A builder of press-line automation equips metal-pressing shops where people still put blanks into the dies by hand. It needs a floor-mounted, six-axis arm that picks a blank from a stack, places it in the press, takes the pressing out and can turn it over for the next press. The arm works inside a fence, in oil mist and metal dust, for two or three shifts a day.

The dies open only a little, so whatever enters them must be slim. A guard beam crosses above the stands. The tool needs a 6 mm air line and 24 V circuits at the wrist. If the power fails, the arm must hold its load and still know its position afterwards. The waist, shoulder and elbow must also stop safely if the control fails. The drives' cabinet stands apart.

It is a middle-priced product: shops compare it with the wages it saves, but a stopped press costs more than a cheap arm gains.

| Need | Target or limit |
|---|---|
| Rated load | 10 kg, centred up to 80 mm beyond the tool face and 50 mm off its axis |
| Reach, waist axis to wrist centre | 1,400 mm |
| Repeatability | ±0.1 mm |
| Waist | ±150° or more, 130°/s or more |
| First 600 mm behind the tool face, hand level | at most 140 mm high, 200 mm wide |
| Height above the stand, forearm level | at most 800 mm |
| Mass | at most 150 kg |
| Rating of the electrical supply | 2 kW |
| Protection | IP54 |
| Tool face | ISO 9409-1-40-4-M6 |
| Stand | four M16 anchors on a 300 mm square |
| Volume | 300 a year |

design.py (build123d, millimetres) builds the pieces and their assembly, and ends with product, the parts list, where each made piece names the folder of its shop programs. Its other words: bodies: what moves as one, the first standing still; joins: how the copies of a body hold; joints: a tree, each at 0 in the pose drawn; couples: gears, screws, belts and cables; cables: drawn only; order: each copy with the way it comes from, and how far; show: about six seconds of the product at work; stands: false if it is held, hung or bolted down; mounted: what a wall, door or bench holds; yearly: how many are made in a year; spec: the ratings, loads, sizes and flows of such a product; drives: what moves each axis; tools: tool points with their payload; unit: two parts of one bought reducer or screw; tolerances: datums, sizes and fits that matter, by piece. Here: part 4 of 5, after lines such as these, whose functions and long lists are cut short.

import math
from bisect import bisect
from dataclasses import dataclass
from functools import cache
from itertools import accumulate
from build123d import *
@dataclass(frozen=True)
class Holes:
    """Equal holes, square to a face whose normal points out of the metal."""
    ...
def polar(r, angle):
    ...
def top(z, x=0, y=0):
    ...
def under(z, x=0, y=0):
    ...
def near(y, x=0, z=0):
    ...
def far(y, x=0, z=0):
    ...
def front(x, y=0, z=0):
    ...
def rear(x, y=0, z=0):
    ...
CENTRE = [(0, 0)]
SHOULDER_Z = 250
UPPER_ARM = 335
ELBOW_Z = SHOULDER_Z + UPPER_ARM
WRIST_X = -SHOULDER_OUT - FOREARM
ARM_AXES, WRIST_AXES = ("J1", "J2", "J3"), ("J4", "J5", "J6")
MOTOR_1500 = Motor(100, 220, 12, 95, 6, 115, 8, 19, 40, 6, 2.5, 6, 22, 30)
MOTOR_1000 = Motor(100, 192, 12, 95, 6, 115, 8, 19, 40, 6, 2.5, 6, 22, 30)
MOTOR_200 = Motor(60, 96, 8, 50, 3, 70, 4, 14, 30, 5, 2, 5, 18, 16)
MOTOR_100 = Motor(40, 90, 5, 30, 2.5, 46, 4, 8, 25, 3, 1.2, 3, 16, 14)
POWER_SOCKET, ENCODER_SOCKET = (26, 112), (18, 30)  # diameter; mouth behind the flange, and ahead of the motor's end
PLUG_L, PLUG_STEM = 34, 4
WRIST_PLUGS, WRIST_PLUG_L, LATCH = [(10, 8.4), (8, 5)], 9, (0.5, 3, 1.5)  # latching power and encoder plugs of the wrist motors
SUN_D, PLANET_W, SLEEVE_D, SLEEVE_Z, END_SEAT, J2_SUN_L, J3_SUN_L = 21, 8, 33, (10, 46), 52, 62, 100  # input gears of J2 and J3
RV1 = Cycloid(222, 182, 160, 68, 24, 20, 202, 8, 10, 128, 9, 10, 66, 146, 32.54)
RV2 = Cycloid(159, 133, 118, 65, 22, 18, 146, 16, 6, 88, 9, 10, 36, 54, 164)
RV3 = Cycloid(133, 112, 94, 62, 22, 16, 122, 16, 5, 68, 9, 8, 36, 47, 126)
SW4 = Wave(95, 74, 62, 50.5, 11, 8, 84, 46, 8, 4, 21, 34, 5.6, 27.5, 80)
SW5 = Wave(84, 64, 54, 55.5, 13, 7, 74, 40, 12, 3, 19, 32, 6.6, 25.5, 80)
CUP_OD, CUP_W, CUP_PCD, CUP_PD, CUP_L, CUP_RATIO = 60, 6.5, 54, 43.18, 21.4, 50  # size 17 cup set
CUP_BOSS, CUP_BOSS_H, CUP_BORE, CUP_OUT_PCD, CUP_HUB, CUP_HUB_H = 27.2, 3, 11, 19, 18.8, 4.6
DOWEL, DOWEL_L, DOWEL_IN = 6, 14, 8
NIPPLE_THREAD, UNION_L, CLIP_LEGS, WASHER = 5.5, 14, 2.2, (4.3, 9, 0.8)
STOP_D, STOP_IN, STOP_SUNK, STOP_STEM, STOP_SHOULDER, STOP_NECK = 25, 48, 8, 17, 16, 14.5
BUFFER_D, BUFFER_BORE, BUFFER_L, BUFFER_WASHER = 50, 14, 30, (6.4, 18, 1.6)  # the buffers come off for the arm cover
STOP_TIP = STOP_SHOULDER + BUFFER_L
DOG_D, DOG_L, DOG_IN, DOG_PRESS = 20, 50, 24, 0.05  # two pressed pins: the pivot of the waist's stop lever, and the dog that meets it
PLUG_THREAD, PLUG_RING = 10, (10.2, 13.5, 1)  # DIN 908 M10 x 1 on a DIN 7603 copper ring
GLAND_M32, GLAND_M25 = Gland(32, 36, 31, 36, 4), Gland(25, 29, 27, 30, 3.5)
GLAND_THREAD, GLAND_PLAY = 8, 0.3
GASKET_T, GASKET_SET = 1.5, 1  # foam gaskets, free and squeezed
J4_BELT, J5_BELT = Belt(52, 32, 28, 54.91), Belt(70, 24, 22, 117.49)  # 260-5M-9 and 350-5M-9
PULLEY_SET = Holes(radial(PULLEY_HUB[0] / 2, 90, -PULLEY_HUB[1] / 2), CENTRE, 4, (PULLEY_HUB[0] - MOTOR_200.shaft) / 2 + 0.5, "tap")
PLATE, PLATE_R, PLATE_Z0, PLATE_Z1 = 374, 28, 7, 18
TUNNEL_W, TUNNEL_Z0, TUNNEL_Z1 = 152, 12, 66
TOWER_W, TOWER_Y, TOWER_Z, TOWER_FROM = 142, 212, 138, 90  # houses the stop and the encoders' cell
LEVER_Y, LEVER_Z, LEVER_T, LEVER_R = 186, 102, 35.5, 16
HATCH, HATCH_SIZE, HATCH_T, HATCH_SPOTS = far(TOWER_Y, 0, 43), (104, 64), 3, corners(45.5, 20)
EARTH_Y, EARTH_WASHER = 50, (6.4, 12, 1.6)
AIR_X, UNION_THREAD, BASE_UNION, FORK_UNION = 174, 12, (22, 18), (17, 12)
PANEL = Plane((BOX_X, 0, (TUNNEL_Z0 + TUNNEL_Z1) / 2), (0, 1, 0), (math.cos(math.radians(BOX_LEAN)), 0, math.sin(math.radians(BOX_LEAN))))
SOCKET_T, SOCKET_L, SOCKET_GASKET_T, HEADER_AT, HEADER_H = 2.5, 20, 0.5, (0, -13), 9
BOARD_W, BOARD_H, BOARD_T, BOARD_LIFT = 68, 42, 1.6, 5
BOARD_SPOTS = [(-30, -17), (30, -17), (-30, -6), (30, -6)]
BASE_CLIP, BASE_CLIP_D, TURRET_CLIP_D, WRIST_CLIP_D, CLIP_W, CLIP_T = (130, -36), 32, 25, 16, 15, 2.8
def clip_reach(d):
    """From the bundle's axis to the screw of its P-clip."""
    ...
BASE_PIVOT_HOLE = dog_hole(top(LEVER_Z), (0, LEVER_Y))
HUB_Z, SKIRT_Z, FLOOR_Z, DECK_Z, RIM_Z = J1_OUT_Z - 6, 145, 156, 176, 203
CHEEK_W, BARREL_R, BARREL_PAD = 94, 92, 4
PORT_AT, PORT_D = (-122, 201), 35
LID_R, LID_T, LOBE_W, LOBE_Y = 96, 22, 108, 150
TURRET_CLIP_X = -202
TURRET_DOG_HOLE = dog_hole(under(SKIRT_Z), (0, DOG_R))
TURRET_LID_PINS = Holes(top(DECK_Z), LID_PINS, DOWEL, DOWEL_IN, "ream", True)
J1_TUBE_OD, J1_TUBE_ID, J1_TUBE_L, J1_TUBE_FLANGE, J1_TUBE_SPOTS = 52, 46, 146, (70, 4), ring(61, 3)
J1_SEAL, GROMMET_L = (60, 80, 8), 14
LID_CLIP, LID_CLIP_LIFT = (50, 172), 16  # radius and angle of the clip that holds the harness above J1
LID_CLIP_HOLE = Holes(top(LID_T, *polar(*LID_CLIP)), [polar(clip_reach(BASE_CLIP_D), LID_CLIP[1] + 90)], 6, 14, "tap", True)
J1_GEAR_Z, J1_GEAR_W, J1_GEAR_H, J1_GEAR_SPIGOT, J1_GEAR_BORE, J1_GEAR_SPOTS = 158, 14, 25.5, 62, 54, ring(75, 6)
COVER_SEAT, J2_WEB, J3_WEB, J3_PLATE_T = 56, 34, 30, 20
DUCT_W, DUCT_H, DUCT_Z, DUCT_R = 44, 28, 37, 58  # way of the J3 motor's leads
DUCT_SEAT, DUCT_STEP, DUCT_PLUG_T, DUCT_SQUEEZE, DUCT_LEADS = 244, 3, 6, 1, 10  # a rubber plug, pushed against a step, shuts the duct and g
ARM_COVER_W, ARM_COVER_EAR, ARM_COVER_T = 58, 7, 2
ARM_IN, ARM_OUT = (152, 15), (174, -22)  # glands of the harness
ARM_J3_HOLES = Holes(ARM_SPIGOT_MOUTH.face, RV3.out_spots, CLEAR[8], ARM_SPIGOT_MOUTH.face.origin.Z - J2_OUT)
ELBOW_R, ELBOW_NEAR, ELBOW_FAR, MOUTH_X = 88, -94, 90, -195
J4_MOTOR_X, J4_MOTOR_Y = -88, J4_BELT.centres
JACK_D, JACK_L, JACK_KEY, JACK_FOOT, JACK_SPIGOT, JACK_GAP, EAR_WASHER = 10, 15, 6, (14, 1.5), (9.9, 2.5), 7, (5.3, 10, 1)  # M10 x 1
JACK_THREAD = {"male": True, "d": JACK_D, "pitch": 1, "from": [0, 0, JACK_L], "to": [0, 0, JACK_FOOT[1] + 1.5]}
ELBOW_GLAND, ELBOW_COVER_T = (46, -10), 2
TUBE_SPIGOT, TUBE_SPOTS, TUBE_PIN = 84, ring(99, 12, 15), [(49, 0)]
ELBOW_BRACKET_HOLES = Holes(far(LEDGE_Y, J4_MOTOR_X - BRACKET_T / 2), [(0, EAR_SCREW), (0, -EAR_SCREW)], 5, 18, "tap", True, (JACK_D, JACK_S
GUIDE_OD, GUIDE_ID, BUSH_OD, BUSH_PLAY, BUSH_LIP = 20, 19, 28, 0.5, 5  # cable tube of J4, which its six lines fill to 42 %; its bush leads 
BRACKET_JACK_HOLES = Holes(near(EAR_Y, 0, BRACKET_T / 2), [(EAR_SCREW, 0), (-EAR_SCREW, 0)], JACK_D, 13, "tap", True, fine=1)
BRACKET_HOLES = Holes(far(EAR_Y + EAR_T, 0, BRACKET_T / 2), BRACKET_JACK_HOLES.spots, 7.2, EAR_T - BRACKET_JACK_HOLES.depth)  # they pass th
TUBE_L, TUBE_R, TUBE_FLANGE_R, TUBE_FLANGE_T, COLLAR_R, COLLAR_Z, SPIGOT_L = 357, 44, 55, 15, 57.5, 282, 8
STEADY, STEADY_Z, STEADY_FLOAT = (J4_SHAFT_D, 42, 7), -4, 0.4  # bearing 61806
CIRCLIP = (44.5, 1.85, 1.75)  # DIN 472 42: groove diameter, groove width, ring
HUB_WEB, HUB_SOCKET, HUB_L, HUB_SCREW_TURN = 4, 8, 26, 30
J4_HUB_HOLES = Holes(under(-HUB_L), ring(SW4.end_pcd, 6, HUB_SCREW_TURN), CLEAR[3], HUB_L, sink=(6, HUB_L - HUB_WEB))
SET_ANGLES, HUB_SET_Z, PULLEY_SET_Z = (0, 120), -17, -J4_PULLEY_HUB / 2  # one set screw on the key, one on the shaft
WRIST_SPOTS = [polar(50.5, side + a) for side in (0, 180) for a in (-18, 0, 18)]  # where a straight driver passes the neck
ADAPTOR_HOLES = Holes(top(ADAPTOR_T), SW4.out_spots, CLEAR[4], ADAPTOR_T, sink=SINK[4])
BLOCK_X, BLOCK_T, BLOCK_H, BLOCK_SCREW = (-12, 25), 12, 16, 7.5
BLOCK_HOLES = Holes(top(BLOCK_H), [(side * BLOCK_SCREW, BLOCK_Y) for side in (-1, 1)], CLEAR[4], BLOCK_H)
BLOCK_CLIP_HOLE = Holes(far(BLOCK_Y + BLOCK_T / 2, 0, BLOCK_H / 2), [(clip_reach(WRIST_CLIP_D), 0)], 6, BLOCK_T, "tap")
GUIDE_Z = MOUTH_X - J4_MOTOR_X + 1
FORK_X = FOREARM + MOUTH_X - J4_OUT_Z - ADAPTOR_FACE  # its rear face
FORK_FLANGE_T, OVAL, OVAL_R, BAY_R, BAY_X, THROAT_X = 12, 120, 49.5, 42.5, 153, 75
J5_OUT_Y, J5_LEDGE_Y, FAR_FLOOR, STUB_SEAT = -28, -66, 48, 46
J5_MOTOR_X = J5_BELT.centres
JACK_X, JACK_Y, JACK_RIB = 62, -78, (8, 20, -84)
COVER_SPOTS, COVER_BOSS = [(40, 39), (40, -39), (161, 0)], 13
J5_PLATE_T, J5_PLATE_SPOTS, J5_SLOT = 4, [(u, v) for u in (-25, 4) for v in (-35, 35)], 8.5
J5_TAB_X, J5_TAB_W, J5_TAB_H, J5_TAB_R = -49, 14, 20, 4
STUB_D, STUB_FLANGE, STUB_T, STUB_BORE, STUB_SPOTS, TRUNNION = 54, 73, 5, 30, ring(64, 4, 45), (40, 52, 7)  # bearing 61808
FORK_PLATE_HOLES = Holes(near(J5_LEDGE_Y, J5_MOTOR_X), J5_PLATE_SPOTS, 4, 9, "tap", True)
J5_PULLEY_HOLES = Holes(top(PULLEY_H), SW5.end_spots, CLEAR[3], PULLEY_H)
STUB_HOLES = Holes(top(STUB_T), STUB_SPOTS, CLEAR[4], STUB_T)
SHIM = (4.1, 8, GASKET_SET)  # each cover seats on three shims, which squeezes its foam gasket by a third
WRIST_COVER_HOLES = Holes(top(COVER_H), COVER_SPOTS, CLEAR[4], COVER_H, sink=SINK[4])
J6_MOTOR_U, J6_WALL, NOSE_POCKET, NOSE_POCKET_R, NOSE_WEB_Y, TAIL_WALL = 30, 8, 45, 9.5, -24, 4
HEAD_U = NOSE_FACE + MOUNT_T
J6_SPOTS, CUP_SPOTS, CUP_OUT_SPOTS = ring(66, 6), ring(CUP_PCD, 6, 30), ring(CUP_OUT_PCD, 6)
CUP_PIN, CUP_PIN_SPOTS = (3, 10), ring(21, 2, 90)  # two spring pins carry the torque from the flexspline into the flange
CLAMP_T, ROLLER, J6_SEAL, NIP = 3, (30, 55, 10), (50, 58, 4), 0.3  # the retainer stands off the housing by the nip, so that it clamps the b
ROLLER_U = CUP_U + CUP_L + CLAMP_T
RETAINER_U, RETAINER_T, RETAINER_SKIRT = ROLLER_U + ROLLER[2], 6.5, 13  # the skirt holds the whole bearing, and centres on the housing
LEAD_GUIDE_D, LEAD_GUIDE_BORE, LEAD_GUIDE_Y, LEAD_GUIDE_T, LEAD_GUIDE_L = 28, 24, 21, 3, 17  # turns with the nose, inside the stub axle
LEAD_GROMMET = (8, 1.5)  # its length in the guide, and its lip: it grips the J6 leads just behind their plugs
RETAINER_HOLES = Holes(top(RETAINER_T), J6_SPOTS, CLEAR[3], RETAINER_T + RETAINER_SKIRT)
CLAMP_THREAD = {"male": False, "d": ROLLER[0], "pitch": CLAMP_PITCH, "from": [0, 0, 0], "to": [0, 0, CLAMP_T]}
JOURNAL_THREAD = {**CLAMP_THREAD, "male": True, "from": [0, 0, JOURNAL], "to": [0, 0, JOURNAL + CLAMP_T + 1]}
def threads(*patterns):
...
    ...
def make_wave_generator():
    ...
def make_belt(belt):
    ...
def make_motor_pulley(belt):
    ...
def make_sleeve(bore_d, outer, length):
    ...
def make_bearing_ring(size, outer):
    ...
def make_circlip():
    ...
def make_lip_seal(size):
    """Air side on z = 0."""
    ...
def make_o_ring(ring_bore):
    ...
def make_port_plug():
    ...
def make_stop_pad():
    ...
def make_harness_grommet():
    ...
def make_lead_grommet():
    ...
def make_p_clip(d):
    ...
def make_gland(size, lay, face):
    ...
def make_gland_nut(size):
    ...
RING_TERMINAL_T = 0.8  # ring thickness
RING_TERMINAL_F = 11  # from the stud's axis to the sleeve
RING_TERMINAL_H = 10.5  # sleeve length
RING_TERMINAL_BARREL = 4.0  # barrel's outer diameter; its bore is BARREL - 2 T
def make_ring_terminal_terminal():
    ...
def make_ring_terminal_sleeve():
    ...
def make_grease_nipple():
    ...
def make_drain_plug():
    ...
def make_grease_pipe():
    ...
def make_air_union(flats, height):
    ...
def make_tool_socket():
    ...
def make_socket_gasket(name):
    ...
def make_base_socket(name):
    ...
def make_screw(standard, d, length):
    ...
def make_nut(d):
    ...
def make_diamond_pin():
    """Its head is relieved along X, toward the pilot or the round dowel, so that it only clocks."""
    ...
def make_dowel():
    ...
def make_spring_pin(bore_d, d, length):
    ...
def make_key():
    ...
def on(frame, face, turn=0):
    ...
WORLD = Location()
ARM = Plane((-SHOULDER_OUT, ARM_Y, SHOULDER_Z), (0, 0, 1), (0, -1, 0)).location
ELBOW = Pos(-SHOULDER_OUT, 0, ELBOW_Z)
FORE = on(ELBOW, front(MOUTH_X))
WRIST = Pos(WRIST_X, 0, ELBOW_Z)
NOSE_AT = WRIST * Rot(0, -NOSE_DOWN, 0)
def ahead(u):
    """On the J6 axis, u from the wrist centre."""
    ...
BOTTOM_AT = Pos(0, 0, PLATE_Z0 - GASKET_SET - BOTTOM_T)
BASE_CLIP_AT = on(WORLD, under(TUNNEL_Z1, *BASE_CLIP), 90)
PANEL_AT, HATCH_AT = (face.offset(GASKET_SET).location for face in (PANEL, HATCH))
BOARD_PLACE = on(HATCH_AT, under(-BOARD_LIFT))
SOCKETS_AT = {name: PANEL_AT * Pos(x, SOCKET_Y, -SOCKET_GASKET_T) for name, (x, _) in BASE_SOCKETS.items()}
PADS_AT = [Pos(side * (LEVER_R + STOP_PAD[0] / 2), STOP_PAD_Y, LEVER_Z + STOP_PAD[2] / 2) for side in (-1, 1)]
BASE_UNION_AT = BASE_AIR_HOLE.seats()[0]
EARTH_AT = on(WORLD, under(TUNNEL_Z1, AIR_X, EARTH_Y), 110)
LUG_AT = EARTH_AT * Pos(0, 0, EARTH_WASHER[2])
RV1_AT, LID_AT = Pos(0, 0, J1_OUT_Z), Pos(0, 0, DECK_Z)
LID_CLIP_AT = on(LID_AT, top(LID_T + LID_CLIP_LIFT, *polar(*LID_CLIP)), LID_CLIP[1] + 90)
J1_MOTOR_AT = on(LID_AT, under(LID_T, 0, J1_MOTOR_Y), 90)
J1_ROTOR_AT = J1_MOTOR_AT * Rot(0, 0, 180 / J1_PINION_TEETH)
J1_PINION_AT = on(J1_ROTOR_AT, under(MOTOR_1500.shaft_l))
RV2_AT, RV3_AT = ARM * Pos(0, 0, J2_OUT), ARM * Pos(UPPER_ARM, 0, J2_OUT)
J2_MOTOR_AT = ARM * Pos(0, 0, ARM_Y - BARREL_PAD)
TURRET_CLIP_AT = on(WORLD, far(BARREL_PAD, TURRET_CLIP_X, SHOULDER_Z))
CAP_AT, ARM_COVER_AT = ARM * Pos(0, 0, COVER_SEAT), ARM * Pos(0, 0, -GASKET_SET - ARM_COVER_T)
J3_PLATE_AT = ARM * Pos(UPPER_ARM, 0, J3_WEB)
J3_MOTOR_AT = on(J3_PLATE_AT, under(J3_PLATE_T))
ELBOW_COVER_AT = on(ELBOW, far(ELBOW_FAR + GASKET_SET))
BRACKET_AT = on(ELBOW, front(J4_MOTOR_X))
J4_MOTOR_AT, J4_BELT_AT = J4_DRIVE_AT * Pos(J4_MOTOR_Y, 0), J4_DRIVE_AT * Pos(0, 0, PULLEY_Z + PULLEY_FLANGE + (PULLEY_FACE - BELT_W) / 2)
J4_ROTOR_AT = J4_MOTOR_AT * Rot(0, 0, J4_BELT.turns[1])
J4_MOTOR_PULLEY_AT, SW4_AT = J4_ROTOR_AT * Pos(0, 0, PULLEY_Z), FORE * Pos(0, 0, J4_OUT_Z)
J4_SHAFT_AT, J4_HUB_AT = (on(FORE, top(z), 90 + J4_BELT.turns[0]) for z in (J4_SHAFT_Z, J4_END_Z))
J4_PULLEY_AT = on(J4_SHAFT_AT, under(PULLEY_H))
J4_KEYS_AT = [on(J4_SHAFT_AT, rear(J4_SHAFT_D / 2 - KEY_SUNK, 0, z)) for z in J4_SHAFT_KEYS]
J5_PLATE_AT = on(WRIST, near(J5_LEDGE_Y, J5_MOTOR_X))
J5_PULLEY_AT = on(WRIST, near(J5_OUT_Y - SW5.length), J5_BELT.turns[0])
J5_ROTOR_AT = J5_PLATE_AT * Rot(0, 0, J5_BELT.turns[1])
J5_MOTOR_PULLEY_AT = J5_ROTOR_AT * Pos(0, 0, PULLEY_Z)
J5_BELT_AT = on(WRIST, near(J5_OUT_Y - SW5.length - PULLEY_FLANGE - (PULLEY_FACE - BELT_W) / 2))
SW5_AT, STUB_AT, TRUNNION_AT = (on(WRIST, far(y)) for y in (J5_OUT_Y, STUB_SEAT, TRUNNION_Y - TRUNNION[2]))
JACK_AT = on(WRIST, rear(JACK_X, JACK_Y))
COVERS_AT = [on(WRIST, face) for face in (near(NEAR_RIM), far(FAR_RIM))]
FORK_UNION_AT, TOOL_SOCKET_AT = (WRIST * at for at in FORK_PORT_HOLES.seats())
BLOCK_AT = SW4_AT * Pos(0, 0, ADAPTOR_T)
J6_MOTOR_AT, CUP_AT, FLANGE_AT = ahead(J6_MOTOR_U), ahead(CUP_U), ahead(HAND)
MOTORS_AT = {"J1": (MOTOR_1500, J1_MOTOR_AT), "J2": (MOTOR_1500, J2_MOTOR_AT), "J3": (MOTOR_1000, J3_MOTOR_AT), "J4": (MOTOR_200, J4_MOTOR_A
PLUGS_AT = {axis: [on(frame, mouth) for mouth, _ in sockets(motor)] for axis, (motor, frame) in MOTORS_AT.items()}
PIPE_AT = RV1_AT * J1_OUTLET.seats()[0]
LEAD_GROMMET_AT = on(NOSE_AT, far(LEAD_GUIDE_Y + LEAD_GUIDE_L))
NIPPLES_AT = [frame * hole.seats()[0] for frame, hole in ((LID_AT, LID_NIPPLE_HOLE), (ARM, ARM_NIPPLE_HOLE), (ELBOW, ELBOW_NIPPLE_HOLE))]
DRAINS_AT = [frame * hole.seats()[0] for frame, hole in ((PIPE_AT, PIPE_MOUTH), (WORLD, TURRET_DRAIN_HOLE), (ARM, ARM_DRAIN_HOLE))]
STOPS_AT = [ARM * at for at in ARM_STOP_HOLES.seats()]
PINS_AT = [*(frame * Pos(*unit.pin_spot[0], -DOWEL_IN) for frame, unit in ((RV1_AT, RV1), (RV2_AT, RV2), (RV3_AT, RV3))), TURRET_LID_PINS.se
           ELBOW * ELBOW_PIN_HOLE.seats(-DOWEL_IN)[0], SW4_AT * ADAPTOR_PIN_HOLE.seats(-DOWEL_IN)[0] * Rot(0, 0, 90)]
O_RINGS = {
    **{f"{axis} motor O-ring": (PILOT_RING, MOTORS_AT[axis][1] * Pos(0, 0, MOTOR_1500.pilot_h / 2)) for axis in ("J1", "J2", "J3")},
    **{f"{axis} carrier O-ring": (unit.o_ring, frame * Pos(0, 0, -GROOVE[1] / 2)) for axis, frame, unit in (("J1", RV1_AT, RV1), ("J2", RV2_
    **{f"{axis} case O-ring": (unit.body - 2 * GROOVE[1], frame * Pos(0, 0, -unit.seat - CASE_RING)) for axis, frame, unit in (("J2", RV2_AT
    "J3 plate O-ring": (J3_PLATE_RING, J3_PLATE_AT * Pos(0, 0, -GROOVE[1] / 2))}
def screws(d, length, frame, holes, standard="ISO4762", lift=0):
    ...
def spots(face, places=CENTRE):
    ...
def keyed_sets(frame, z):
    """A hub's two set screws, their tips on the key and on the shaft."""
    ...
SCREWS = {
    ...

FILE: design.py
    "J4 bracket screw": screws(5, 40, BRACKET_AT, BRACKET_HOLES, lift=EAR_WASHER[2]),
    "J4 motor screw": screws(MOTOR_200.screw, 16, J4_MOTOR_AT, flange_holes(MOTOR_200)),
    "J4 motor pulley set screw, thread lock": screws(4, 6, J4_MOTOR_PULLEY_AT, PULLEY_SET, "ISO4026"),
    "J4 pulley set screw, thread lock": keyed_sets(J4_PULLEY_AT, PULLEY_SET_Z),
    "J4 hub set screw, thread lock": keyed_sets(J4_HUB_AT, HUB_SET_Z),
    "J4 hub screw, thread lock": screws(3, 8, J4_HUB_AT, J4_HUB_HOLES),
    "J4 case screw": screws(3, 16, SW4_AT, case_holes(SW4)),
    "Forearm screw": screws(5, 25, FORE, spots(top(TUBE_FLANGE_T), TUBE_SPOTS)),
    "Adaptor screw": screws(4, 12, SW4_AT, ADAPTOR_HOLES),
    "Fork screw": screws(5, 20, WRIST, spots(front(FORK_X - FORK_FLANGE_T), WRIST_SPOTS)),
    "J5 case screw": screws(3, 12, SW5_AT, spots(under(-SW5.seat), SW5.case_spots)),
    "J5 output screw": screws(3, 8, NOSE_AT, spots(far(NOSE_WEB_Y), SW5.out_spots)),
    "J5 pulley screw, thread lock": screws(3, 16, J5_PULLEY_AT, J5_PULLEY_HOLES),
    "J5 motor screw": screws(MOTOR_200.screw, 12, J5_PLATE_AT, flange_holes(MOTOR_200)),
    "J5 pulley set screw, thread lock": screws(4, 6, J5_MOTOR_PULLEY_AT, PULLEY_SET, "ISO4026"),
    "J5 plate screw": screws(4, 12, WRIST, FORK_PLATE_HOLES, lift=J5_PLATE_T + WASHER[2]),
    "Jack screw": screws(3, 22, JACK_AT, spots(top(22)), "ISO4017"),
    "Stub axle screw": screws(4, 12, STUB_AT, STUB_HOLES),
    "Clip block screw": screws(4, 25, BLOCK_AT, BLOCK_HOLES),
    "Wrist clip screw": screws(6, 12, BLOCK_AT, BLOCK_CLIP_HOLE, "ISO7380", CLIP_LEGS),
    "Belt cover screw": screws(4, 16, COVERS_AT[0], WRIST_COVER_HOLES, lift=SHIM[2]),
    "Lead cover screw": screws(4, 16, COVERS_AT[1], WRIST_COVER_HOLES, lift=SHIM[2]),
    "J6 motor screw": screws(4, 12, J6_MOTOR_AT, flange_holes(MOTOR_100)),
    "Wave generator screw, thread lock": screws(3, 8, CUP_AT, spots(top(0))),
    "Circular spline screw": screws(3, 12, CUP_AT, spots(under(-CUP_W), CUP_SPOTS)),
    "Flexspline screw, thread lock": screws(3, 10, CUP_AT, spots(under(CUP_L - CUP_BOSS_H), CUP_OUT_SPOTS)),
    "J6 head screw": screws(3, 55, ahead(RETAINER_U), RETAINER_HOLES),
}


def screw(name):
    return make_screw(*SCREWS[name][:3])


def seats(name):
    return SCREWS[name][3]


def o_ring(name):
    return make_o_ring(O_RINGS[name][0])


# ---------------------------------------------------------------- harness

def bent(body, frame, r, *way):
    """Stations (body, point, heading) along corners that are rounded to r, or to their fourth number."""
    points = [(frame * Pos(*tuple(p)[:3])).position for p in way]
    stations = [(body, points[0], (points[1] - points[0]).normalized())]
    for a, b, c, corner in zip(points, points[1:], points[2:], way[1:]):
        into, out, radius = (b - a).normalized(), (c - b).normalized(), (*corner, r)[3]
        angle, inward = into.get_angle(out), (out - into * out.dot(into)).normalized()
        start, steps = b - into * radius * math.tan(math.radians(angle / 2)), math.ceil(angle / 46)
        for cos, sin in (polar(1, angle * k / steps) for k in range(steps + 1)):
            point = start + (into * sin + inward * (1 - cos)) * radius
            if min((point - stations[-1][1]).length, (point - points[-1]).length) > 3:
                stations.append((body, point, into * cos + inward * sin))
    return stations + [(body, points[-1], (points[-1] - points[-2]).normalized())]


def carried(across, stations):
    """The way of a bundle: a plane across it at each station, carried along without twist."""
    side, before, way = Vector(across), stations[0][2], []
    for body, point, heading in stations:
        side -= (before + heading) * (side.dot(heading) / (1 + before.dot(heading)))
        side, before = (side - heading * side.dot(heading)).normalized(), heading
        way.append((body, Plane(point, side, heading)))
    return way


def twisted(way, start, stop):
    """The same way, its bundle turned evenly from one angle to the other between the first stretch and the last."""
    run = [0, 0, *accumulate((b.origin - a.origin).length for (_, a), (_, b) in zip(way[1:-2], way[2:-1]))]
    return [(body, Plane(plane.location * Rot(0, 0, start + (stop - start) * s / run[-1]))) for (body, plane), s in zip(way, run + run[-1:])]


def laid(r, start, lines):
    """Lines side by side on a circle, each with room for its diameter."""
    sizes = [LINES[line] for line in lines]
    return {line: polar(r, start + 360 * (run - (size + sizes[0]) / 2) / sum(sizes)) for line, size, run in zip(lines, sizes, accumulate(sizes))}


def strand(way, spot=(0, 0)):
    return [(body, plane.from_local_coords((*spot, 0)), plane.z_dir) for body, plane in way]


def end(body, frame, z, way=-1):
    """The station at which a line meets a plug."""
    return [(body, (frame * Pos(0, 0, z)).position, frame.z_axis.direction * way)]


def joined(before, after, r, runs, *via):
    """Two stretches of a line: each runs straight on to a corner, and more corners may lie between."""
    (body, a, out), (_, b, into) = before[-1], after[0]
    return before + bent(body, WORLD, r, a, a + out * runs[0], *via, b - into * runs[1], b)[1:-1] + after


# Robot cables for 360 degrees of twist a metre. They are drawn in from the motors with their plugs on, and their crimped contacts are then pushed into the base's sockets
# The thin ones have ETFE cores: six of 1.3 lay up to 3.9, and three screened pairs of 0.85 to 3.8, under a polyurethane jacket of 0.45
POWER_D, LEAD_D, AIR_D, ELBOW_SLEEVE_D = 8.5, 4.8, 6, 19
SOCKET_LINES = {"Power socket": [f"{axis} power" for axis in ARM_AXES], "Wrist power socket": [f"{axis} power" for axis in WRIST_AXES], "Signal socket": [f"{axis} encoder" for axis in ARM_AXES + WRIST_AXES] + ["tool"]}
LINES = {"air": AIR_D, **{line: POWER_D if socket == "Power socket" else LEAD_D for socket, lines in SOCKET_LINES.items() for line in lines}}
WAIST_LAY = {**laid(5.4, 30, SOCKET_LINES["Power socket"]),
             **laid(13, -65, ["J3 encoder", "J4 power", "J5 power", "J5 encoder", "J1 encoder", "J2 encoder", "air", "tool", "J6 encoder", "J6 power", "J4 encoder"])}
ARM_LAY = {"J3 power": (0, 0), **laid(8.8, -50, ["J3 encoder", "J4 power", "J5 power", "J5 encoder", "air", "tool", "J6 encoder", "J6 power", "J4 encoder"])}
ELBOW_LAY = {"air": (0, 0), **laid(6.3, 0, ["tool", "J6 encoder", "J6 power", "J4 encoder", "J4 power", "J5 power", "J5 encoder"])}
TUBE_LAY, CLIP_LAY = (laid(r, 180, ["tool", "J6 encoder", "J6 power", "air", "J5 power", "J5 encoder"]) for r in (6, 5))
DUCT_LAY = {"J3 power": (DUCT_LEADS, 0), "J3 encoder": (-DUCT_LEADS, 0)}
NOSE_LAY = {f"J6 {kind}": tuple((LEAD_GROMMET_AT.inverse() * at).position)[:2] for kind, at in zip(("power", "encoder"), PLUGS_AT["J6"])}

BASE_BUNDLE_Z, GROMMET_Z = TUNNEL_Z1 - CLIP_T - BASE_CLIP_D / 2, DECK_Z + LID_T + J1_TUBE_FLANGE[1]
LID_BUNDLE_Z, TURRET_BUNDLE_Y = DECK_Z + LID_T + LID_CLIP_LIFT + CLIP_T + BASE_CLIP_D / 2, BARREL_PAD + CLIP_T + TURRET_CLIP_D / 2
COIL_R, COIL_Z, LOOP_Y, GLAND_END = 84, 24, 210, GLAND_THREAD - ARM_COVER_T - GASKET_SET
ELBOW_LOOP_Y, ELBOW_TWIST = 250, (-35, 75)
NOSE_BEND, NOSE_BOW = 25, -22
INLET, OUTLET = ((ARM * Pos(*at, GLAND_END)).position for at in (ARM_IN, ARM_OUT))
ELBOW_INLET = (on(ELBOW, far(ELBOW_FAR)) * Pos(*ELBOW_GLAND, -GLAND_END)).position
# A loose turn in the base and the run up the tube, 750 together, take the 170 degrees of J1
IN_BASE = bent("base", WORLD, 45, (BASE_CLIP[0] + CLIP_W / 2, BASE_CLIP[1], BASE_BUNDLE_Z), (100, BASE_CLIP[1], BASE_BUNDLE_Z), (24, -COIL_R, COIL_Z), (-COIL_R, -COIL_R, COIL_Z, COIL_R), (-COIL_R, COIL_R, COIL_Z, COIL_R),
               (32, COIL_R, COIL_Z, COIL_R), (127, 0, COIL_Z, 35), (0, 0, COIL_Z, 33), (0, 0, COIL_Z + 33))
OUT_OF_J1 = bent("turret", WORLD, LID_BUNDLE_Z - GROMMET_Z, (0, 0, GROMMET_Z - GROMMET_L), (0, 0, LID_BUNDLE_Z), (*polar(LID_CLIP[0] + CLIP_W / 2, LID_CLIP[1]), LID_BUNDLE_Z))
WAIST_WAY = carried((0, 0, 1), IN_BASE + OUT_OF_J1)
TO_CLIP = bent("turret", WORLD, 33, (-150, TURRET_BUNDLE_Y, 212), (TURRET_CLIP_X, TURRET_BUNDLE_Y, 200), (TURRET_CLIP_X, TURRET_BUNDLE_Y, SHOULDER_Z - CLIP_W / 2))
J2_LOOP = bent("turret", WORLD, 55, (TURRET_CLIP_X, TURRET_BUNDLE_Y, SHOULDER_Z + CLIP_W / 2), (TURRET_CLIP_X, TURRET_BUNDLE_Y, 330, 70), (-215, LOOP_Y, 330), (-290, LOOP_Y, 418), (INLET.X, 0, INLET.Z, 400), INLET)
J3_LOOP = bent("upper arm", WORLD, 80, OUTLET, (OUTLET.X, ELBOW_LOOP_Y, OUTLET.Z), (ELBOW_INLET.X, ELBOW_LOOP_Y, ELBOW_INLET.Z), ELBOW_INLET)
J2_WAY = carried((0, 0, 1), TO_CLIP + J2_LOOP[:-3] + [("upper arm", *station[1:]) for station in J2_LOOP[-2:]])
# The elbow loop is clamped without twist at J3 = -85, so here it lies twisted by 110 degrees; over the range its 558 between the glands take up to 150, 270 a metre
J3_WAY = twisted(carried(OUTLET - INLET, J3_LOOP[:1] + bent("upper arm", WORLD, 0, OUTLET, (OUTLET.X, -40, OUTLET.Z))[1:] + [("elbow", *station[1:]) for station in J3_LOOP[2:]]), *ELBOW_TWIST)
TUBE_WAY = carried((0, 0, 1), bent("elbow", ELBOW, 0, (-10, 0, 0), (J4_MOTOR_X + BUSH_LIP + 3, 0, 0)) + bent("wrist", WRIST, 0, (FORK_X + 50, 0, 0), (FORK_X + 30, 0, 0)))
CLIP_WAY = carried((0, 0, 1), bent("wrist", BLOCK_AT, 0, (0, 0, (BLOCK_H - CLIP_W) / 2), (0, 0, (BLOCK_H + CLIP_W) / 2)))
GROMMET_AT, INLET_AT = WAIST_WAY[len(IN_BASE)][1].offset(GROMMET_L).location, on(J2_WAY[-1][1].location, under(-GLAND_THREAD))
GLANDS_AT = [J3_WAY[0][1].offset(GLAND_THREAD).location, on(J3_WAY[-1][1].location, under(-GLAND_THREAD))]
MOTOR_BODIES = {"J1": "turret", "J2": "turret", "J3": "upper arm", "J4": "elbow", "J5": "wrist", "J6": "nose"}
STARTS = {"air": end("base", BASE_UNION_AT, -UNION_L),
          **{line: end("base", SOCKETS_AT[socket] * Pos(*spot), -SOCKET_L) for socket, lines in SOCKET_LINES.items() for line, spot in laid(7, 30, lines).items()}}
ENDS = {"air": end("wrist", FORK_UNION_AT, -UNION_L, 1), "tool": end("wrist", TOOL_SOCKET_AT, -UNION_L, 1),
        **{f"{axis} {kind}": end(body, at, PLUG_L if axis in ARM_AXES else WRIST_PLUG_L) for axis, body in MOTOR_BODIES.items() for kind, at in zip(("power", "encoder"), PLUGS_AT[axis])}}

def route(line):
    """One line, from the base through each bundle that it lies in, to its plug."""
    r, last, axis, power = 3.3 * LINES[line], ENDS[line], line[:2], line.endswith("power")
    plug = last[0][1]
    through = joined(STARTS[line], strand(WAIST_WAY, WAIST_LAY[line]), r, (21 if line == "air" else 15, 12))
    if axis == "J1":
        z = 226 if power else 240
        return joined(through, last, r, (30, plug.Z - z), (-90, plug.Y, z))
    if axis == "J2":
        y = 36 if power else 46
        return joined(through, last, r, (20, plug.Y - y), (-165, y, 180))
    through += strand(J2_WAY, ARM_LAY[line])
    if axis == "J3":
        into, out = (on(ARM, duct(x)) * Pos(*DUCT_LAY[line]) for x in (DUCT_SEAT - 30, UPPER_ARM - DUCT_R - 1))
        return joined(through, last, r, (DUCT_Z - GLAND_END, 30), into.position, (*out.position, 26))
    onward = strand(J3_WAY, ELBOW_LAY[line])
    through = joined(through, onward, 3.1 * LINES[line], [28 + (onward[0][1] - OUTLET).dot((OUTLET - INLET).normalized())] * 2)
    if axis == "J4":
        return joined(through, last, r, (ELBOW_INLET.Y - plug.Y - 8, 12))
    through = joined(through, strand(TUBE_WAY, TUBE_LAY[line]), 30, (ELBOW_INLET.Y - TUBE_LAY[line][1], 10)) + strand(CLIP_WAY, CLIP_LAY[line])
    if axis == "J5":
        return joined(through, last, r, (10, 25), (WRIST_X + 160, 36, plug.Z))
    if axis == "J6":
        # The J6 leads enter the nose on the axis of J5, so they keep their length and their bend of R25, and J5 only twists them, over the 255 from the clip to the grommet.
        # There they have no jacket: their cores of 1.3 lie loose in a braided sleeve, the encoder's inside their screen
        gripped, z = end("nose", LEAD_GROMMET_AT * Pos(*NOSE_LAY[line]), LEAD_GROMMET[1]), ELBOW_Z + NOSE_BOW - NOSE_LAY[line][1] / 2
        return joined(through, gripped, NOSE_BEND, (12, NOSE_BEND), (WRIST_X + 152, 36, z), (WRIST_X + 112, gripped[0][1].Y + NOSE_BEND, z)) + last
    return joined(through, last, 3.1 * LINES[line], (through[-1][1].X - plug.X, 5))


def cable(d, finish, stations):
    return {"d": d, "finish": finish, "through": [[body, [round(c, 2) for c in point], [round(c, 3) for c in heading]] for body, point, heading in stations]}


# Supply, all from the controller's cabinet, which is a product of its own:
#   drive outputs, 3 x 220 V with earth: J1 and J2 9 A (27 A peak), J3 6 A (18 A), 4 x 1.5 mm2, by the power socket and plugs with 30 A poles;
#     J4 and J5 1.6 A (5 A), J6 1.1 A (3.3 A), 4 x 0.34 mm2, by the wrist power socket; the drives' own overload trip and the cabinet's breaker protect the cables
#   24 V brake outputs: J1 to J3 0.8 A each, J4 to J6 0.3 A each, a pair in each power cable; the stop button in the cabinet drops these and the drives' enable
#   5 V encoder supply and RS-485, 0.15 A each: a screened cable to each encoder, by the signal socket, which carries nothing over 24 V
#   24 V for the tool, 1.5 A, with two valve outputs and four sensor inputs: by the signal socket and the tool's cable to the socket on the wrist
#   3.6 V from the battery board, 0.2 mA: its lead is spliced, behind the signal socket, to a pair in each encoder's cable
#   earth: from the power socket to the base's own stud, 2.5 mm2; the connector plate by the sockets' shells; turret, upper arm, elbow, wrist and nose each by the earth core of the motor that it carries
#   air or vacuum, 6 bar, 6 x 4 hose: from the base union to the wrist union
CABLES = [
    *[cable(d, "black plastic" if line == "air" else "black rubber", route(line)) for line, d in LINES.items()],
    cable(3.6, "green plastic", joined(end("base", on(LUG_AT, rear(0, 0, RING_TERMINAL_BARREL / 2)), RING_TERMINAL_F + RING_TERMINAL_H, 1), end("base", SOCKETS_AT["Power socket"] * Pos(0, 15), -SOCKET_L, 1), 12, (20, 16), (160, -25, 61))),
    cable(4, "grey rubber", joined(end("base", BOARD_PLACE * Pos(*HEADER_AT), BOARD_T + HEADER_H, 1), end("base", SOCKETS_AT["Signal socket"], -SOCKET_L, 1), 20, (20, 20), (0, 110, 48), (70, 62, 48), (120, 56, 48))),
    # wrap-round braided sleeves over the two outside loops, from clip to gland and from gland to gland
    cable(TURRET_CLIP_D, "black plastic", strand(J2_WAY[len(TO_CLIP) - 1:-1]) + end("upper arm", INLET_AT, GLAND_M32.height)),
    cable(ELBOW_SLEEVE_D, "black plastic", end("upper arm", GLANDS_AT[0], GLAND_M25.height, 1) + strand(J3_WAY[1:-1]) + end("elbow", GLANDS_AT[1], GLAND_M25.height))]

# ---------------------------------------------------------------- assembly

if __name__ == "__main__":
    wrist_cover, wrist_gasket, stop_pin, drain_plug = make_wrist_cover(), make_wrist_gasket(), make_stop_pin(), make_drain_plug()
    cable_gland, belt_jack, socket_gasket = make_gland(GLAND_M25, ELBOW_LAY, top(0)), make_belt_jack(), make_socket_gasket("Signal socket")
    assembly = Compound(children=[
        WORLD * make_base(),  # Base-1
        Pos(0, 0, PLATE_Z0 - GASKET_T) * make_bottom_gasket(),  # Bottom gasket-1
        BOTTOM_AT * make_bottom_cover(),  # Bottom cover-1
        BASE_CLIP_AT * make_p_clip(BASE_CLIP_D),  # Base cable clip-1
        BASE_CLIP_AT * Pos(clip_reach(BASE_CLIP_D), 0, CLIP_LEGS) * make_nut(6),  # Base clip nut-1
        PANEL.location * make_connector_gasket(),  # Connector gasket-1
        PANEL_AT * make_connector_plate(),  # Connector plate-1
        SOCKETS_AT["Power socket"] * make_base_socket("Power socket"),  # Power socket-1
        SOCKETS_AT["Wrist power socket"] * make_base_socket("Wrist power socket"),  # Wrist power socket-1
        SOCKETS_AT["Signal socket"] * make_base_socket("Signal socket"),  # Signal socket-1
        SOCKETS_AT["Power socket"] * make_socket_gasket("Power socket"),  # Power socket gasket-1
        *[SOCKETS_AT[name] * socket_gasket for name in ("Wrist power socket", "Signal socket")],  # Socket gasket
        BASE_PIVOT_HOLE.seats(-DOG_IN)[0] * make_waist_stop_pin(),  # Waist stop pin-1
        Pos(0, LEVER_Y, LEVER_Z) * make_stop_lever(),  # Stop lever-1
        *[at * make_stop_pad() for at in PADS_AT],  # Stop pad
        Pos(0, 0, TOWER_Z) * make_stop_cover(),  # Stop cover-1
        HATCH.location * make_hatch_gasket(),  # Hatch gasket-1
        HATCH_AT * make_battery_hatch(),  # Battery hatch-1
        BOARD_PLACE * make_battery_board(),  # Battery board-1
        *[BOARD_PLACE * Pos(u, v, -BOARD_LIFT) * make_sleeve(3.2, 6, BOARD_LIFT) for u, v in BOARD_SPOTS],  # Board spacer
        BASE_UNION_AT * make_air_union(*BASE_UNION),  # Base air union-1
        EARTH_AT * make_sleeve(*EARTH_WASHER),  # Earth washer-1
        LUG_AT * make_ring_terminal_terminal(),  # Earth terminal-1
        LUG_AT * make_ring_terminal_sleeve(),  # Earth terminal sleeve-1
        LUG_AT * Pos(0, 0, RING_TERMINAL_T) * make_nut(6),  # Earth nut-1
        RV1_AT * make_cycloid_case(RV1),  # J1 reducer case-1
        RV1_AT * make_cycloid_carrier(RV1),  # J1 reducer carrier-1
        RV1_AT * make_j1_input_shaft(),  # J1 reducer input shaft-1
        PIPE_AT * make_grease_pipe(),  # Grease pipe-1
        WORLD * make_turret(),  # Turret-1
        TURRET_DOG_HOLE.seats(-DOG_IN)[0] * make_waist_stop_pin(),  # Waist stop pin-2
        Pos(0, 0, J1_GEAR_Z) * make_j1_centre_gear(),  # J1 centre gear-1
        LID_AT * make_gear_lid(),  # Gear lid-1
        on(LID_AT, under(J1_SEAL[2] + 0.5)) * make_lip_seal(J1_SEAL),  # J1 lip seal-1
        LID_AT * Pos(0, 0, LID_T) * make_j1_cable_tube(),  # J1 cable tube-1
        GROMMET_AT * make_harness_grommet(),  # Harness grommet-1
        J1_PINION_AT * make_j1_pinion(),  # J1 pinion-1
        on(WORLD, near(1 - CHEEK_W, *PORT_AT)) * make_port_plug(),  # Port plug-1
        TURRET_CLIP_AT * make_p_clip(TURRET_CLIP_D),  # Turret cable clip-1
        LID_CLIP_AT * make_p_clip(BASE_CLIP_D),  # Lid cable clip-1
        LID_AT * LID_CLIP_HOLE.seats()[0] * make_sleeve(6.4, 12, LID_CLIP_LIFT),  # Clip spacer-1
        RV2_AT * make_cycloid_case(RV2),  # J2 reducer case-1
        RV2_AT * make_cycloid_carrier(RV2),  # J2 reducer carrier-1
        J2_MOTOR_AT * make_input_gear(J2_SUN_L),  # J2 reducer input gear-1
        ARM * make_upper_arm(),  # Upper arm-1
        ARM * Pos(0, 0, J2_WEB) * make_j2_pressure_ring(),  # J2 pressure ring-1
        on(ARM, ARM_J3_HOLES.face) * make_j3_pressure_ring(),  # J3 pressure ring-1
        CAP_AT * make_shoulder_cover(),  # Shoulder cover-1
        ARM * Pos(0, 0, -GASKET_T) * make_arm_gasket(),  # Arm gasket-1
        ARM_COVER_AT * make_arm_cover(),  # Arm cover-1
        INLET_AT * make_gland(GLAND_M32, ARM_LAY, under(0)),  # Inlet gland-1
        INLET_AT * make_gland_nut(GLAND_M32),  # Inlet gland nut-1
        *[at * cable_gland for at in GLANDS_AT],  # Cable gland
        *[at * make_gland_nut(GLAND_M25) for at in GLANDS_AT],  # Gland nut
        on(ARM, duct(DUCT_SEAT)) * make_duct_plug(),  # Duct plug-1
        J3_PLATE_AT * make_j3_motor_plate(),  # J3 motor plate-1
        RV3_AT * make_cycloid_case(RV3),  # J3 reducer case-1
        RV3_AT * make_cycloid_carrier(RV3),  # J3 reducer carrier-1
        J3_MOTOR_AT * make_input_gear(J3_SUN_L),  # J3 reducer input gear-1
        ELBOW * make_elbow_housing(),  # Elbow housing-1
        on(ELBOW, far(ELBOW_FAR)) * make_elbow_gasket(),  # Elbow gasket-1
        ELBOW_COVER_AT * make_elbow_cover(),  # Elbow cover-1
        BRACKET_AT * make_j4_motor_bracket(),  # J4 motor bracket-1
        *[ELBOW * at * belt_jack for at in ELBOW_BRACKET_HOLES.seats(ELBOW_BRACKET_HOLES.sink[1])],  # Belt jack
        *[BRACKET_AT * at * make_sleeve(*EAR_WASHER) for at in BRACKET_HOLES.seats()],  # J4 bracket washer
        BRACKET_AT * make_cable_tube_bush(),  # Cable tube bush-1
        J4_MOTOR_PULLEY_AT * make_motor_pulley(J4_BELT),  # J4 motor pulley-1
        J4_BELT_AT * make_belt(J4_BELT),  # J4 belt-1
        J4_PULLEY_AT * make_j4_pulley(),  # J4 pulley-1
        *[at * make_key() for at in J4_KEYS_AT],  # J4 shaft key
        J4_SHAFT_AT * make_j4_drive_shaft(),  # J4 drive shaft-1
        J4_HUB_AT * make_j4_input_hub(),  # J4 input hub-1
        FORE * make_forearm_tube(),  # Forearm tube-1
        FORE * Pos(0, 0, STEADY_Z) * make_bearing_ring(STEADY, True),  # J4 shaft bearing outer ring-1
        FORE * Pos(0, 0, STEADY_Z) * make_bearing_ring(STEADY, False),  # J4 shaft bearing inner ring-1
        FORE * Pos(0, 0, STEADY_Z - CIRCLIP[1]) * make_circlip(),  # J4 bearing circlip-1
        SW4_AT * make_wave_case(SW4),  # J4 reducer circular spline-1
        SW4_AT * make_wave_output(SW4),  # J4 reducer flexspline-1
        on(J4_HUB_AT, top(SW4.length), HUB_SCREW_TURN) * make_wave_input(SW4),  # J4 reducer wave generator-1
        SW4_AT * make_wrist_adaptor(),  # Wrist adaptor-1
        FORE * Pos(0, 0, GUIDE_Z) * make_j4_cable_tube(),  # J4 cable tube-1
        WRIST * make_wrist_fork(),  # Wrist fork-1
        FORK_UNION_AT * make_air_union(*FORK_UNION),  # Wrist air union-1
        TOOL_SOCKET_AT * make_tool_socket(),  # Tool socket-1
        BLOCK_AT * make_clip_block(),  # Clip block-1
        on(BLOCK_AT, BLOCK_CLIP_HOLE.face) * make_p_clip(WRIST_CLIP_D),  # Wrist cable clip-1
        *[at * wrist_gasket for at in COVERS_AT],  # Wrist gasket
        *[at * Pos(u, v) * make_sleeve(*SHIM) for at in COVERS_AT for u, v in COVER_SPOTS],  # Cover shim
        *[at * Pos(0, 0, SHIM[2]) * wrist_cover for at in COVERS_AT],  # Wrist cover
        J5_PLATE_AT * make_j5_motor_plate(),  # J5 motor plate-1
        *[WRIST * at * make_sleeve(*WASHER) for at in FORK_PLATE_HOLES.seats(J5_PLATE_T)],  # J5 plate washer
        JACK_AT * Pos(0, 0, J5_MOTOR_X + J5_TAB_X + J5_PLATE_T - JACK_X) * make_nut(3),  # Jack lock nut-1
        J5_MOTOR_PULLEY_AT * make_motor_pulley(J5_BELT),  # J5 motor pulley-1
        J5_BELT_AT * make_belt(J5_BELT),  # J5 belt-1
        J5_PULLEY_AT * make_j5_pulley(),  # J5 pulley-1
        SW5_AT * make_wave_case(SW5),  # J5 reducer circular spline-1
        on(NOSE_AT, far(J5_OUT_Y)) * make_wave_output(SW5),  # J5 reducer flexspline-1
        on(J5_PULLEY_AT, under(-SW5.length)) * make_wave_input(SW5),  # J5 reducer wave generator-1
        STUB_AT * make_stub_axle(),  # Stub axle-1
        TRUNNION_AT * make_bearing_ring(TRUNNION, True),  # J5 bearing outer ring-1
        TRUNNION_AT * make_bearing_ring(TRUNNION, False),  # J5 bearing inner ring-1
        NOSE_AT * make_wrist_nose(),  # Wrist nose-1
        on(NOSE_AT, far(LEAD_GUIDE_Y)) * make_lead_guide(),  # Lead guide-1
        LEAD_GROMMET_AT * make_lead_grommet(),  # Lead grommet-1
        J6_MOTOR_AT * make_j6_motor_mount(),  # J6 motor mount-1
        ahead(HEAD_U) * make_j6_housing(),  # J6 housing-1
        CUP_AT * make_circular_spline(),  # J6 reducer circular spline-1
        CUP_AT * make_flexspline(),  # J6 reducer flexspline-1
        CUP_AT * make_wave_generator(),  # J6 reducer wave generator-1
        ahead(ROLLER_U - CLAMP_T) * make_j6_clamp_ring(),  # J6 clamp ring-1
        *[CUP_AT * Pos(u, v, CUP_L - CUP_BOSS_H) * make_spring_pin(1.8, *CUP_PIN) for u, v in CUP_PIN_SPOTS],  # Flexspline pin
        ahead(ROLLER_U) * make_bearing_ring(ROLLER, True),  # J6 bearing outer ring-1
        ahead(ROLLER_U) * make_bearing_ring(ROLLER, False),  # J6 bearing inner ring-1
        ahead(RETAINER_U) * make_j6_retainer(),  # J6 retainer-1
        on(ahead(RETAINER_U), under(RETAINER_T)) * make_lip_seal(J6_SEAL),  # J6 lip seal-1
        FLANGE_AT * make_tool_flange(),  # Tool flange-1
        J1_MOTOR_AT * make_motor_stator(MOTOR_1500),  # J1 motor stator-1
        J1_ROTOR_AT * make_motor_rotor(MOTOR_1500),  # J1 motor rotor-1
        J1_MOTOR_AT * make_motor_brake(MOTOR_1500),  # J1 motor brake-1
        J1_MOTOR_AT * make_motor_encoder(MOTOR_1500),  # J1 motor encoder-1
        J2_MOTOR_AT * make_motor_stator(MOTOR_1500),  # J2 motor stator-1
        J2_MOTOR_AT * make_motor_rotor(MOTOR_1500),  # J2 motor rotor-1
        J2_MOTOR_AT * make_motor_brake(MOTOR_1500),  # J2 motor brake-1
        J2_MOTOR_AT * make_motor_encoder(MOTOR_1500),  # J2 motor encoder-1
        J3_MOTOR_AT * make_motor_stator(MOTOR_1000),  # J3 motor stator-1
        J3_MOTOR_AT * make_motor_rotor(MOTOR_1000),  # J3 motor rotor-1
        J3_MOTOR_AT * make_motor_brake(MOTOR_1000),  # J3 motor brake-1
        J3_MOTOR_AT * make_motor_encoder(MOTOR_1000),  # J3 motor encoder-1
        J4_MOTOR_AT * make_motor_stator(MOTOR_200),  # J4 motor stator-1
        J4_ROTOR_AT * make_motor_rotor(MOTOR_200),  # J4 motor rotor-1
        J4_MOTOR_AT * make_motor_brake(MOTOR_200),  # J4 motor brake-1
        J4_MOTOR_AT * make_motor_encoder(MOTOR_200),  # J4 motor encoder-1
        J5_PLATE_AT * make_motor_stator(MOTOR_200),  # J5 motor stator-1
        J5_ROTOR_AT * make_motor_rotor(MOTOR_200),  # J5 motor rotor-1
        J5_PLATE_AT * make_motor_brake(MOTOR_200),  # J5 motor brake-1
        J5_PLATE_AT * make_motor_encoder(MOTOR_200),  # J5 motor encoder-1
        J6_MOTOR_AT * make_motor_stator(MOTOR_100),  # J6 motor stator-1
        J6_MOTOR_AT * make_motor_rotor(MOTOR_100),  # J6 motor rotor-1
        J6_MOTOR_AT * make_motor_brake(MOTOR_100),  # J6 motor brake-1
        J6_MOTOR_AT * make_motor_encoder(MOTOR_100),  # J6 motor encoder-1
        *[PLUGS_AT[axis][0] * make_plug(POWER_SOCKET[0]) for axis in ARM_AXES],  # Motor power plug
        *[PLUGS_AT[axis][1] * make_plug(ENCODER_SOCKET[0]) for axis in ARM_AXES],  # Encoder plug
        *[PLUGS_AT[axis][0] * make_wrist_plug(WRIST_PLUGS[0]) for axis in WRIST_AXES],  # Wrist power plug
        *[PLUGS_AT[axis][1] * make_wrist_plug(WRIST_PLUGS[1]) for axis in WRIST_AXES],  # Wrist encoder plug
        *[at * make_grease_nipple() for at in NIPPLES_AT],  # Grease nipple
        *[at * make_sleeve(*PLUG_RING) for at in DRAINS_AT],  # Sealing ring
        *[at * Pos(0, 0, PLUG_RING[2]) * drain_plug for at in DRAINS_AT],  # Drain plug
        *[at * stop_pin for at in STOPS_AT],  # Stop pin
        *[at * Pos(0, 0, STOP_SHOULDER) * make_sleeve(BUFFER_BORE, BUFFER_D, BUFFER_L) for at in STOPS_AT],  # Stop buffer
        *[at * Pos(0, 0, STOP_TIP) * make_sleeve(*BUFFER_WASHER) for at in STOPS_AT],  # Buffer washer
        *[at * make_diamond_pin() for at in PINS_AT],  # Diamond pin
        TURRET_LID_PINS.seats(-DOWEL_IN)[0] * make_dowel(),  # Dowel-1
        O_RINGS["J1 motor O-ring"][1] * o_ring("J1 motor O-ring"),  # J1 motor O-ring-1
        O_RINGS["J2 motor O-ring"][1] * o_ring("J2 motor O-ring"),  # J2 motor O-ring-1
        O_RINGS["J3 motor O-ring"][1] * o_ring("J3 motor O-ring"),  # J3 motor O-ring-1
        O_RINGS["J1 carrier O-ring"][1] * o_ring("J1 carrier O-ring"),  # J1 carrier O-ring-1
        O_RINGS["J2 carrier O-ring"][1] * o_ring("J2 carrier O-ring"),  # J2 carrier O-ring-1
        O_RINGS["J3 carrier O-ring"][1] * o_ring("J3 carrier O-ring"),  # J3 carrier O-ring-1
        O_RINGS["J2 case O-ring"][1] * o_ring("J2 case O-ring"),  # J2 case O-ring-1
        O_RINGS["J3 case O-ring"][1] * o_ring("J3 case O-ring"),  # J3 case O-ring-1
        O_RINGS["J3 plate O-ring"][1] * o_ring("J3 plate O-ring"),  # J3 plate O-ring-1
        *[at * screw("Bottom cover screw") for at in seats("Bottom cover screw")],  # Bottom cover screw
        *[at * screw("Base clip screw") for at in seats("Base clip screw")],  # Base clip screw
        *[at * screw("Stop cover screw") for at in seats("Stop cover screw")],  # Stop cover screw
        *[at * screw("Hatch screw") for at in seats("Hatch screw")],  # Hatch screw
        *[at * screw("Connector plate screw") for at in seats("Connector plate screw")],  # Connector plate screw
        *[at * screw("Socket screw") for at in seats("Socket screw")],  # Socket screw
        *[at * screw("Board screw") for at in seats("Board screw")],  # Board screw
        *[at * screw("Earth screw") for at in seats("Earth screw")],  # Earth screw
        *[at * screw("J1 case screw") for at in seats("J1 case screw")],  # J1 case screw
        *[at * screw("J1 carrier screw") for at in seats("J1 carrier screw")],  # J1 carrier screw
        *[at * screw("J1 gear screw, thread lock") for at in seats("J1 gear screw, thread lock")],  # J1 gear screw, thread lock
        *[at * screw("Gear lid screw") for at in seats("Gear lid screw")],  # Gear lid screw
        *[at * screw("Lid clip screw") for at in seats("Lid clip screw")],  # Lid clip screw
        *[at * screw("J1 tube screw") for at in seats("J1 tube screw")],  # J1 tube screw
        *[at * screw("J1 pinion set screw, thread lock") for at in seats("J1 pinion set screw, thread lock")],  # J1 pinion set screw, thread lock
        *[at * screw("J1 motor screw") for at in seats("J1 motor screw")],  # J1 motor screw
        *[at * screw("J2 case screw") for at in seats("J2 case screw")],  # J2 case screw
        *[at * screw("J2 input gear screw, thread lock") for at in seats("J2 input gear screw, thread lock")],  # J2 input gear screw, thread lock
        *[at * screw("J2 motor screw") for at in seats("J2 motor screw")],  # J2 motor screw
        *[at * screw("Turret clip screw") for at in seats("Turret clip screw")],  # Turret clip screw
        *[at * screw("J2 carrier screw") for at in seats("J2 carrier screw")],  # J2 carrier screw
        *[at * screw("Shoulder cover screw") for at in seats("Shoulder cover screw")],  # Shoulder cover screw
        *[at * screw("Arm cover screw") for at in seats("Arm cover screw")],  # Arm cover screw
        *[at * screw("Buffer screw") for at in seats("Buffer screw")],  # Buffer screw
        *[at * screw("J3 case screw") for at in seats("J3 case screw")],  # J3 case screw
        *[at * screw("J3 carrier screw") for at in seats("J3 carrier screw")],  # J3 carrier screw
        *[at * screw("J3 plate screw") for at in seats("J3 plate screw")],  # J3 plate screw
        *[at * screw("J3 input gear screw, thread lock") for at in seats("J3 input gear screw, thread lock")],  # J3 input gear screw, thread lock
        *[at * screw("J3 motor screw") for at in seats("J3 motor screw")],  # J3 motor screw
        *[at * screw("Elbow cover screw") for at in seats("Elbow cover screw")],  # Elbow cover screw
        *[at * screw("Blanking screw") for at in seats("Blanking screw")],  # Blanking screw
        *[at * screw("J4 bracket screw") for at in seats("J4 bracket screw")],  # J4 bracket screw
        *[at * screw("J4 motor screw") for at in seats("J4 motor screw")],  # J4 motor screw
        *[at * screw("J4 motor pulley set screw, thread lock") for at in seats("J4 motor pulley set screw, thread lock")],  # J4 motor pulley set screw, thread lock
        *[at * screw("J4 pulley set screw, thread lock") for at in seats("J4 pulley set screw, thread lock")],  # J4 pulley set screw, thread lock
        *[at * screw("J4 hub set screw, thread lock") for at in seats("J4 hub set screw, thread lock")],  # J4 hub set screw, thread lock

        *[at * screw("J4 hub screw, thread lock") for at in seats("J4 hub screw, thread lock")],  # J4 hub screw, thread lock
        *[at * screw("J4 case screw") for at in seats("J4 case screw")],  # J4 case screw
        *[at * screw("Forearm screw") for at in seats("Forearm screw")],  # Forearm screw
        *[at * screw("Adaptor screw") for at in seats("Adaptor screw")],  # Adaptor screw
        *[at * screw("Fork screw") for at in seats("Fork screw")],  # Fork screw
        *[at * screw("J5 case screw") for at in seats("J5 case screw")],  # J5 case screw
        *[at * screw("J5 output screw") for at in seats("J5 output screw")],  # J5 output screw
        *[at * screw("J5 pulley screw, thread lock") for at in seats("J5 pulley screw, thread lock")],  # J5 pulley screw, thread lock
        *[at * screw("J5 motor screw") for at in seats("J5 motor screw")],  # J5 motor screw
        *[at * screw("J5 pulley set screw, thread lock") for at in seats("J5 pulley set screw, thread lock")],  # J5 pulley set screw, thread lock
        *[at * screw("J5 plate screw") for at in seats("J5 plate screw")],  # J5 plate screw
        *[at * screw("Jack screw") for at in seats("Jack screw")],  # Jack screw
        *[at * screw("Stub axle screw") for at in seats("Stub axle screw")],  # Stub axle screw
        *[at * screw("Clip block screw") for at in seats("Clip block screw")],  # Clip block screw
        *[at * screw("Wrist clip screw") for at in seats("Wrist clip screw")],  # Wrist clip screw
        *[at * screw("Belt cover screw") for at in seats("Belt cover screw")],  # Belt cover screw
        *[at * screw("Lead cover screw") for at in seats("Lead cover screw")],  # Lead cover screw
        *[at * screw("J6 motor screw") for at in seats("J6 motor screw")],  # J6 motor screw
        *[at * screw("Wave generator screw, thread lock") for at in seats("Wave generator screw, thread lock")],  # Wave generator screw, thread lock
        *[at * screw("Circular spline screw") for at in seats("Circular spline screw")],  # Circular spline screw
        *[at * screw("Flexspline screw, thread lock") for at in seats("Flexspline screw, thread lock")],  # Flexspline screw, thread lock
        *[at * screw("J6 head screw") for at in seats("J6 head screw")],  # J6 head screw
    ])

# ---------------------------------------------------------------- product

# The foundry heat-treats the aluminium links to T6 and stress-relieves the iron ones before they are machined
YELLOW, GREY, MOTOR_GREY, BLACK = "#e6c208 paint", "#7a7872 paint", "#666666 paint", "blackened steel"
A356, AL, C45, GEAR_STEEL, SHEET = "aluminium A356", "aluminium 6061-T6", "steel C45", "alloy steel 42CrMo4", "steel DC01"
ACETAL, GASKET = ("acetal (POM)", "white plastic"), ("foam", "black foam")
MADE = {
    "Base": ("cast iron", GREY), "Bottom cover": (SHEET, GREY), "Bottom gasket": GASKET, "Connector plate": (SHEET, GREY), "Connector gasket": GASKET, "Battery board": ("FR4", "green plastic"), "Battery hatch": (SHEET, GREY), "Hatch gasket": GASKET,
    "Stop lever": (C45, BLACK), "Stop cover": (SHEET, GREY), "Waist stop pin": (GEAR_STEEL, BLACK), "Stop pin": ("structural steel S355", BLACK),
    "Turret": ("ductile iron", YELLOW), "Gear lid": (AL, YELLOW), "J1 cable tube": (AL, "aluminium"), "J1 centre gear": (GEAR_STEEL, "steel"), "J1 pinion": (GEAR_STEEL, "steel"),
    "Upper arm": (A356, YELLOW), "J2 pressure ring": (C45, BLACK), "J3 pressure ring": (C45, BLACK), "Arm cover": ("aluminium 5052-H32", YELLOW), "Arm gasket": GASKET, "Duct plug": ("rubber NBR", "black rubber"),
    "Shoulder cover": (AL, YELLOW), "J3 motor plate": (AL, "#4a3526 paint"),
    "Elbow housing": (A356, YELLOW), "Elbow cover": ("aluminium 5052-H32", YELLOW), "Elbow gasket": GASKET, "J4 motor bracket": (AL, "aluminium"), "Belt jack": (C45, BLACK), "Cable tube bush": ACETAL,
    "J4 pulley": ("aluminium 7075-T6", "aluminium"), "Forearm tube": (A356, YELLOW), "J4 drive shaft": ("structural steel S355", BLACK), "J4 input hub": (C45, BLACK), "J4 cable tube": ("stainless steel 304", "stainless steel"),
    "Wrist adaptor": ("aluminium 7075-T6", YELLOW), "Clip block": (AL, "aluminium"), "Wrist fork": (A356, YELLOW), "Wrist cover": (A356, MOTOR_GREY), "Wrist gasket": GASKET, "J5 motor plate": ("mild steel S235", "zinc steel"), "J5 pulley": (AL, "aluminium"),
    "Stub axle": (C45, BLACK), "Wrist nose": (A356, YELLOW), "Lead guide": ACETAL, "J6 motor mount": (AL, YELLOW), "J6 housing": (AL, YELLOW), "J6 retainer": (C45, YELLOW), "J6 clamp ring": (GEAR_STEEL, BLACK),
    "Tool flange": (C45, "nickel steel")}


def bought(name, material, finish, grams, tapped=(), **more):
    return {"bought": name, "material": material, "finish": finish, "grams": grams, **({"threads": threads(*tapped)} if tapped else {}), **more}


def male(d, pitch, length):
    return [{"male": True, "d": d, "pitch": pitch, "from": [0, 0, 0], "to": [0, 0, -length]}]


def servo(axis, rating, brake, *grams):
    # the thermal protector is a thermistor in the winding, which the drive reads through the encoder
    name, motor = f"AC servo motor {rating}, 3000 rpm rated, 5000 at most, 220 V, with thermal protector, 24 V brake {brake} N m and 17-bit absolute encoder", MOTORS_AT[axis][0]
    mouths = [coupling(*socket) for socket in sockets(motor) if axis in ARM_AXES]
    holes = mouths[:1], [shaft_hole(motor)], [], mouths[1:]
    return {f"{axis} motor {part}": bought(name, "steel", finish, g, tapped) for part, finish, g, tapped in zip(MOTOR_PARTS, (MOTOR_GREY, "steel", MOTOR_GREY, MOTOR_GREY), grams, holes)}


def gland(name, nut, size, lay, grams, nut_grams):
    tapped = Holes(top(-ARM_COVER_T), CENTRE, size.d, size.nut_t, fine=1.5)
    return {name: bought(f"split brass cable gland M{size.d} x 1.5, with a slit insert for {len(lay)} lines, IP65", "brass", "nickel", grams, threads=male(size.d, 1.5, GLAND_THREAD)),
            nut: bought(f"brass lock nut M{size.d} x 1.5", "brass", "nickel", nut_grams, [tapped])}


def unit(prefix, name, **parts):
    return {f"{prefix} {part.replace('_', ' ')}": bought(name, "steel", "steel", grams, tapped) for part, (grams, *tapped) in parts.items()}


PAINTED, BRIGHT = ("Forearm screw", "Fork screw", "J6 head screw"), ("Earth screw", "Belt cover screw", "Lead cover screw", "Arm cover screw", "Elbow cover screw", "Connector plate screw", "Hatch screw", "Stop cover screw")
PLANNED = {"Belt jack": [JACK_THREAD], "J4 motor bracket": threads(BRACKET_JACK_HOLES), "J6 clamp ring": [CLAMP_THREAD], "Tool flange": [JOURNAL_THREAD]}  # threads between made pieces
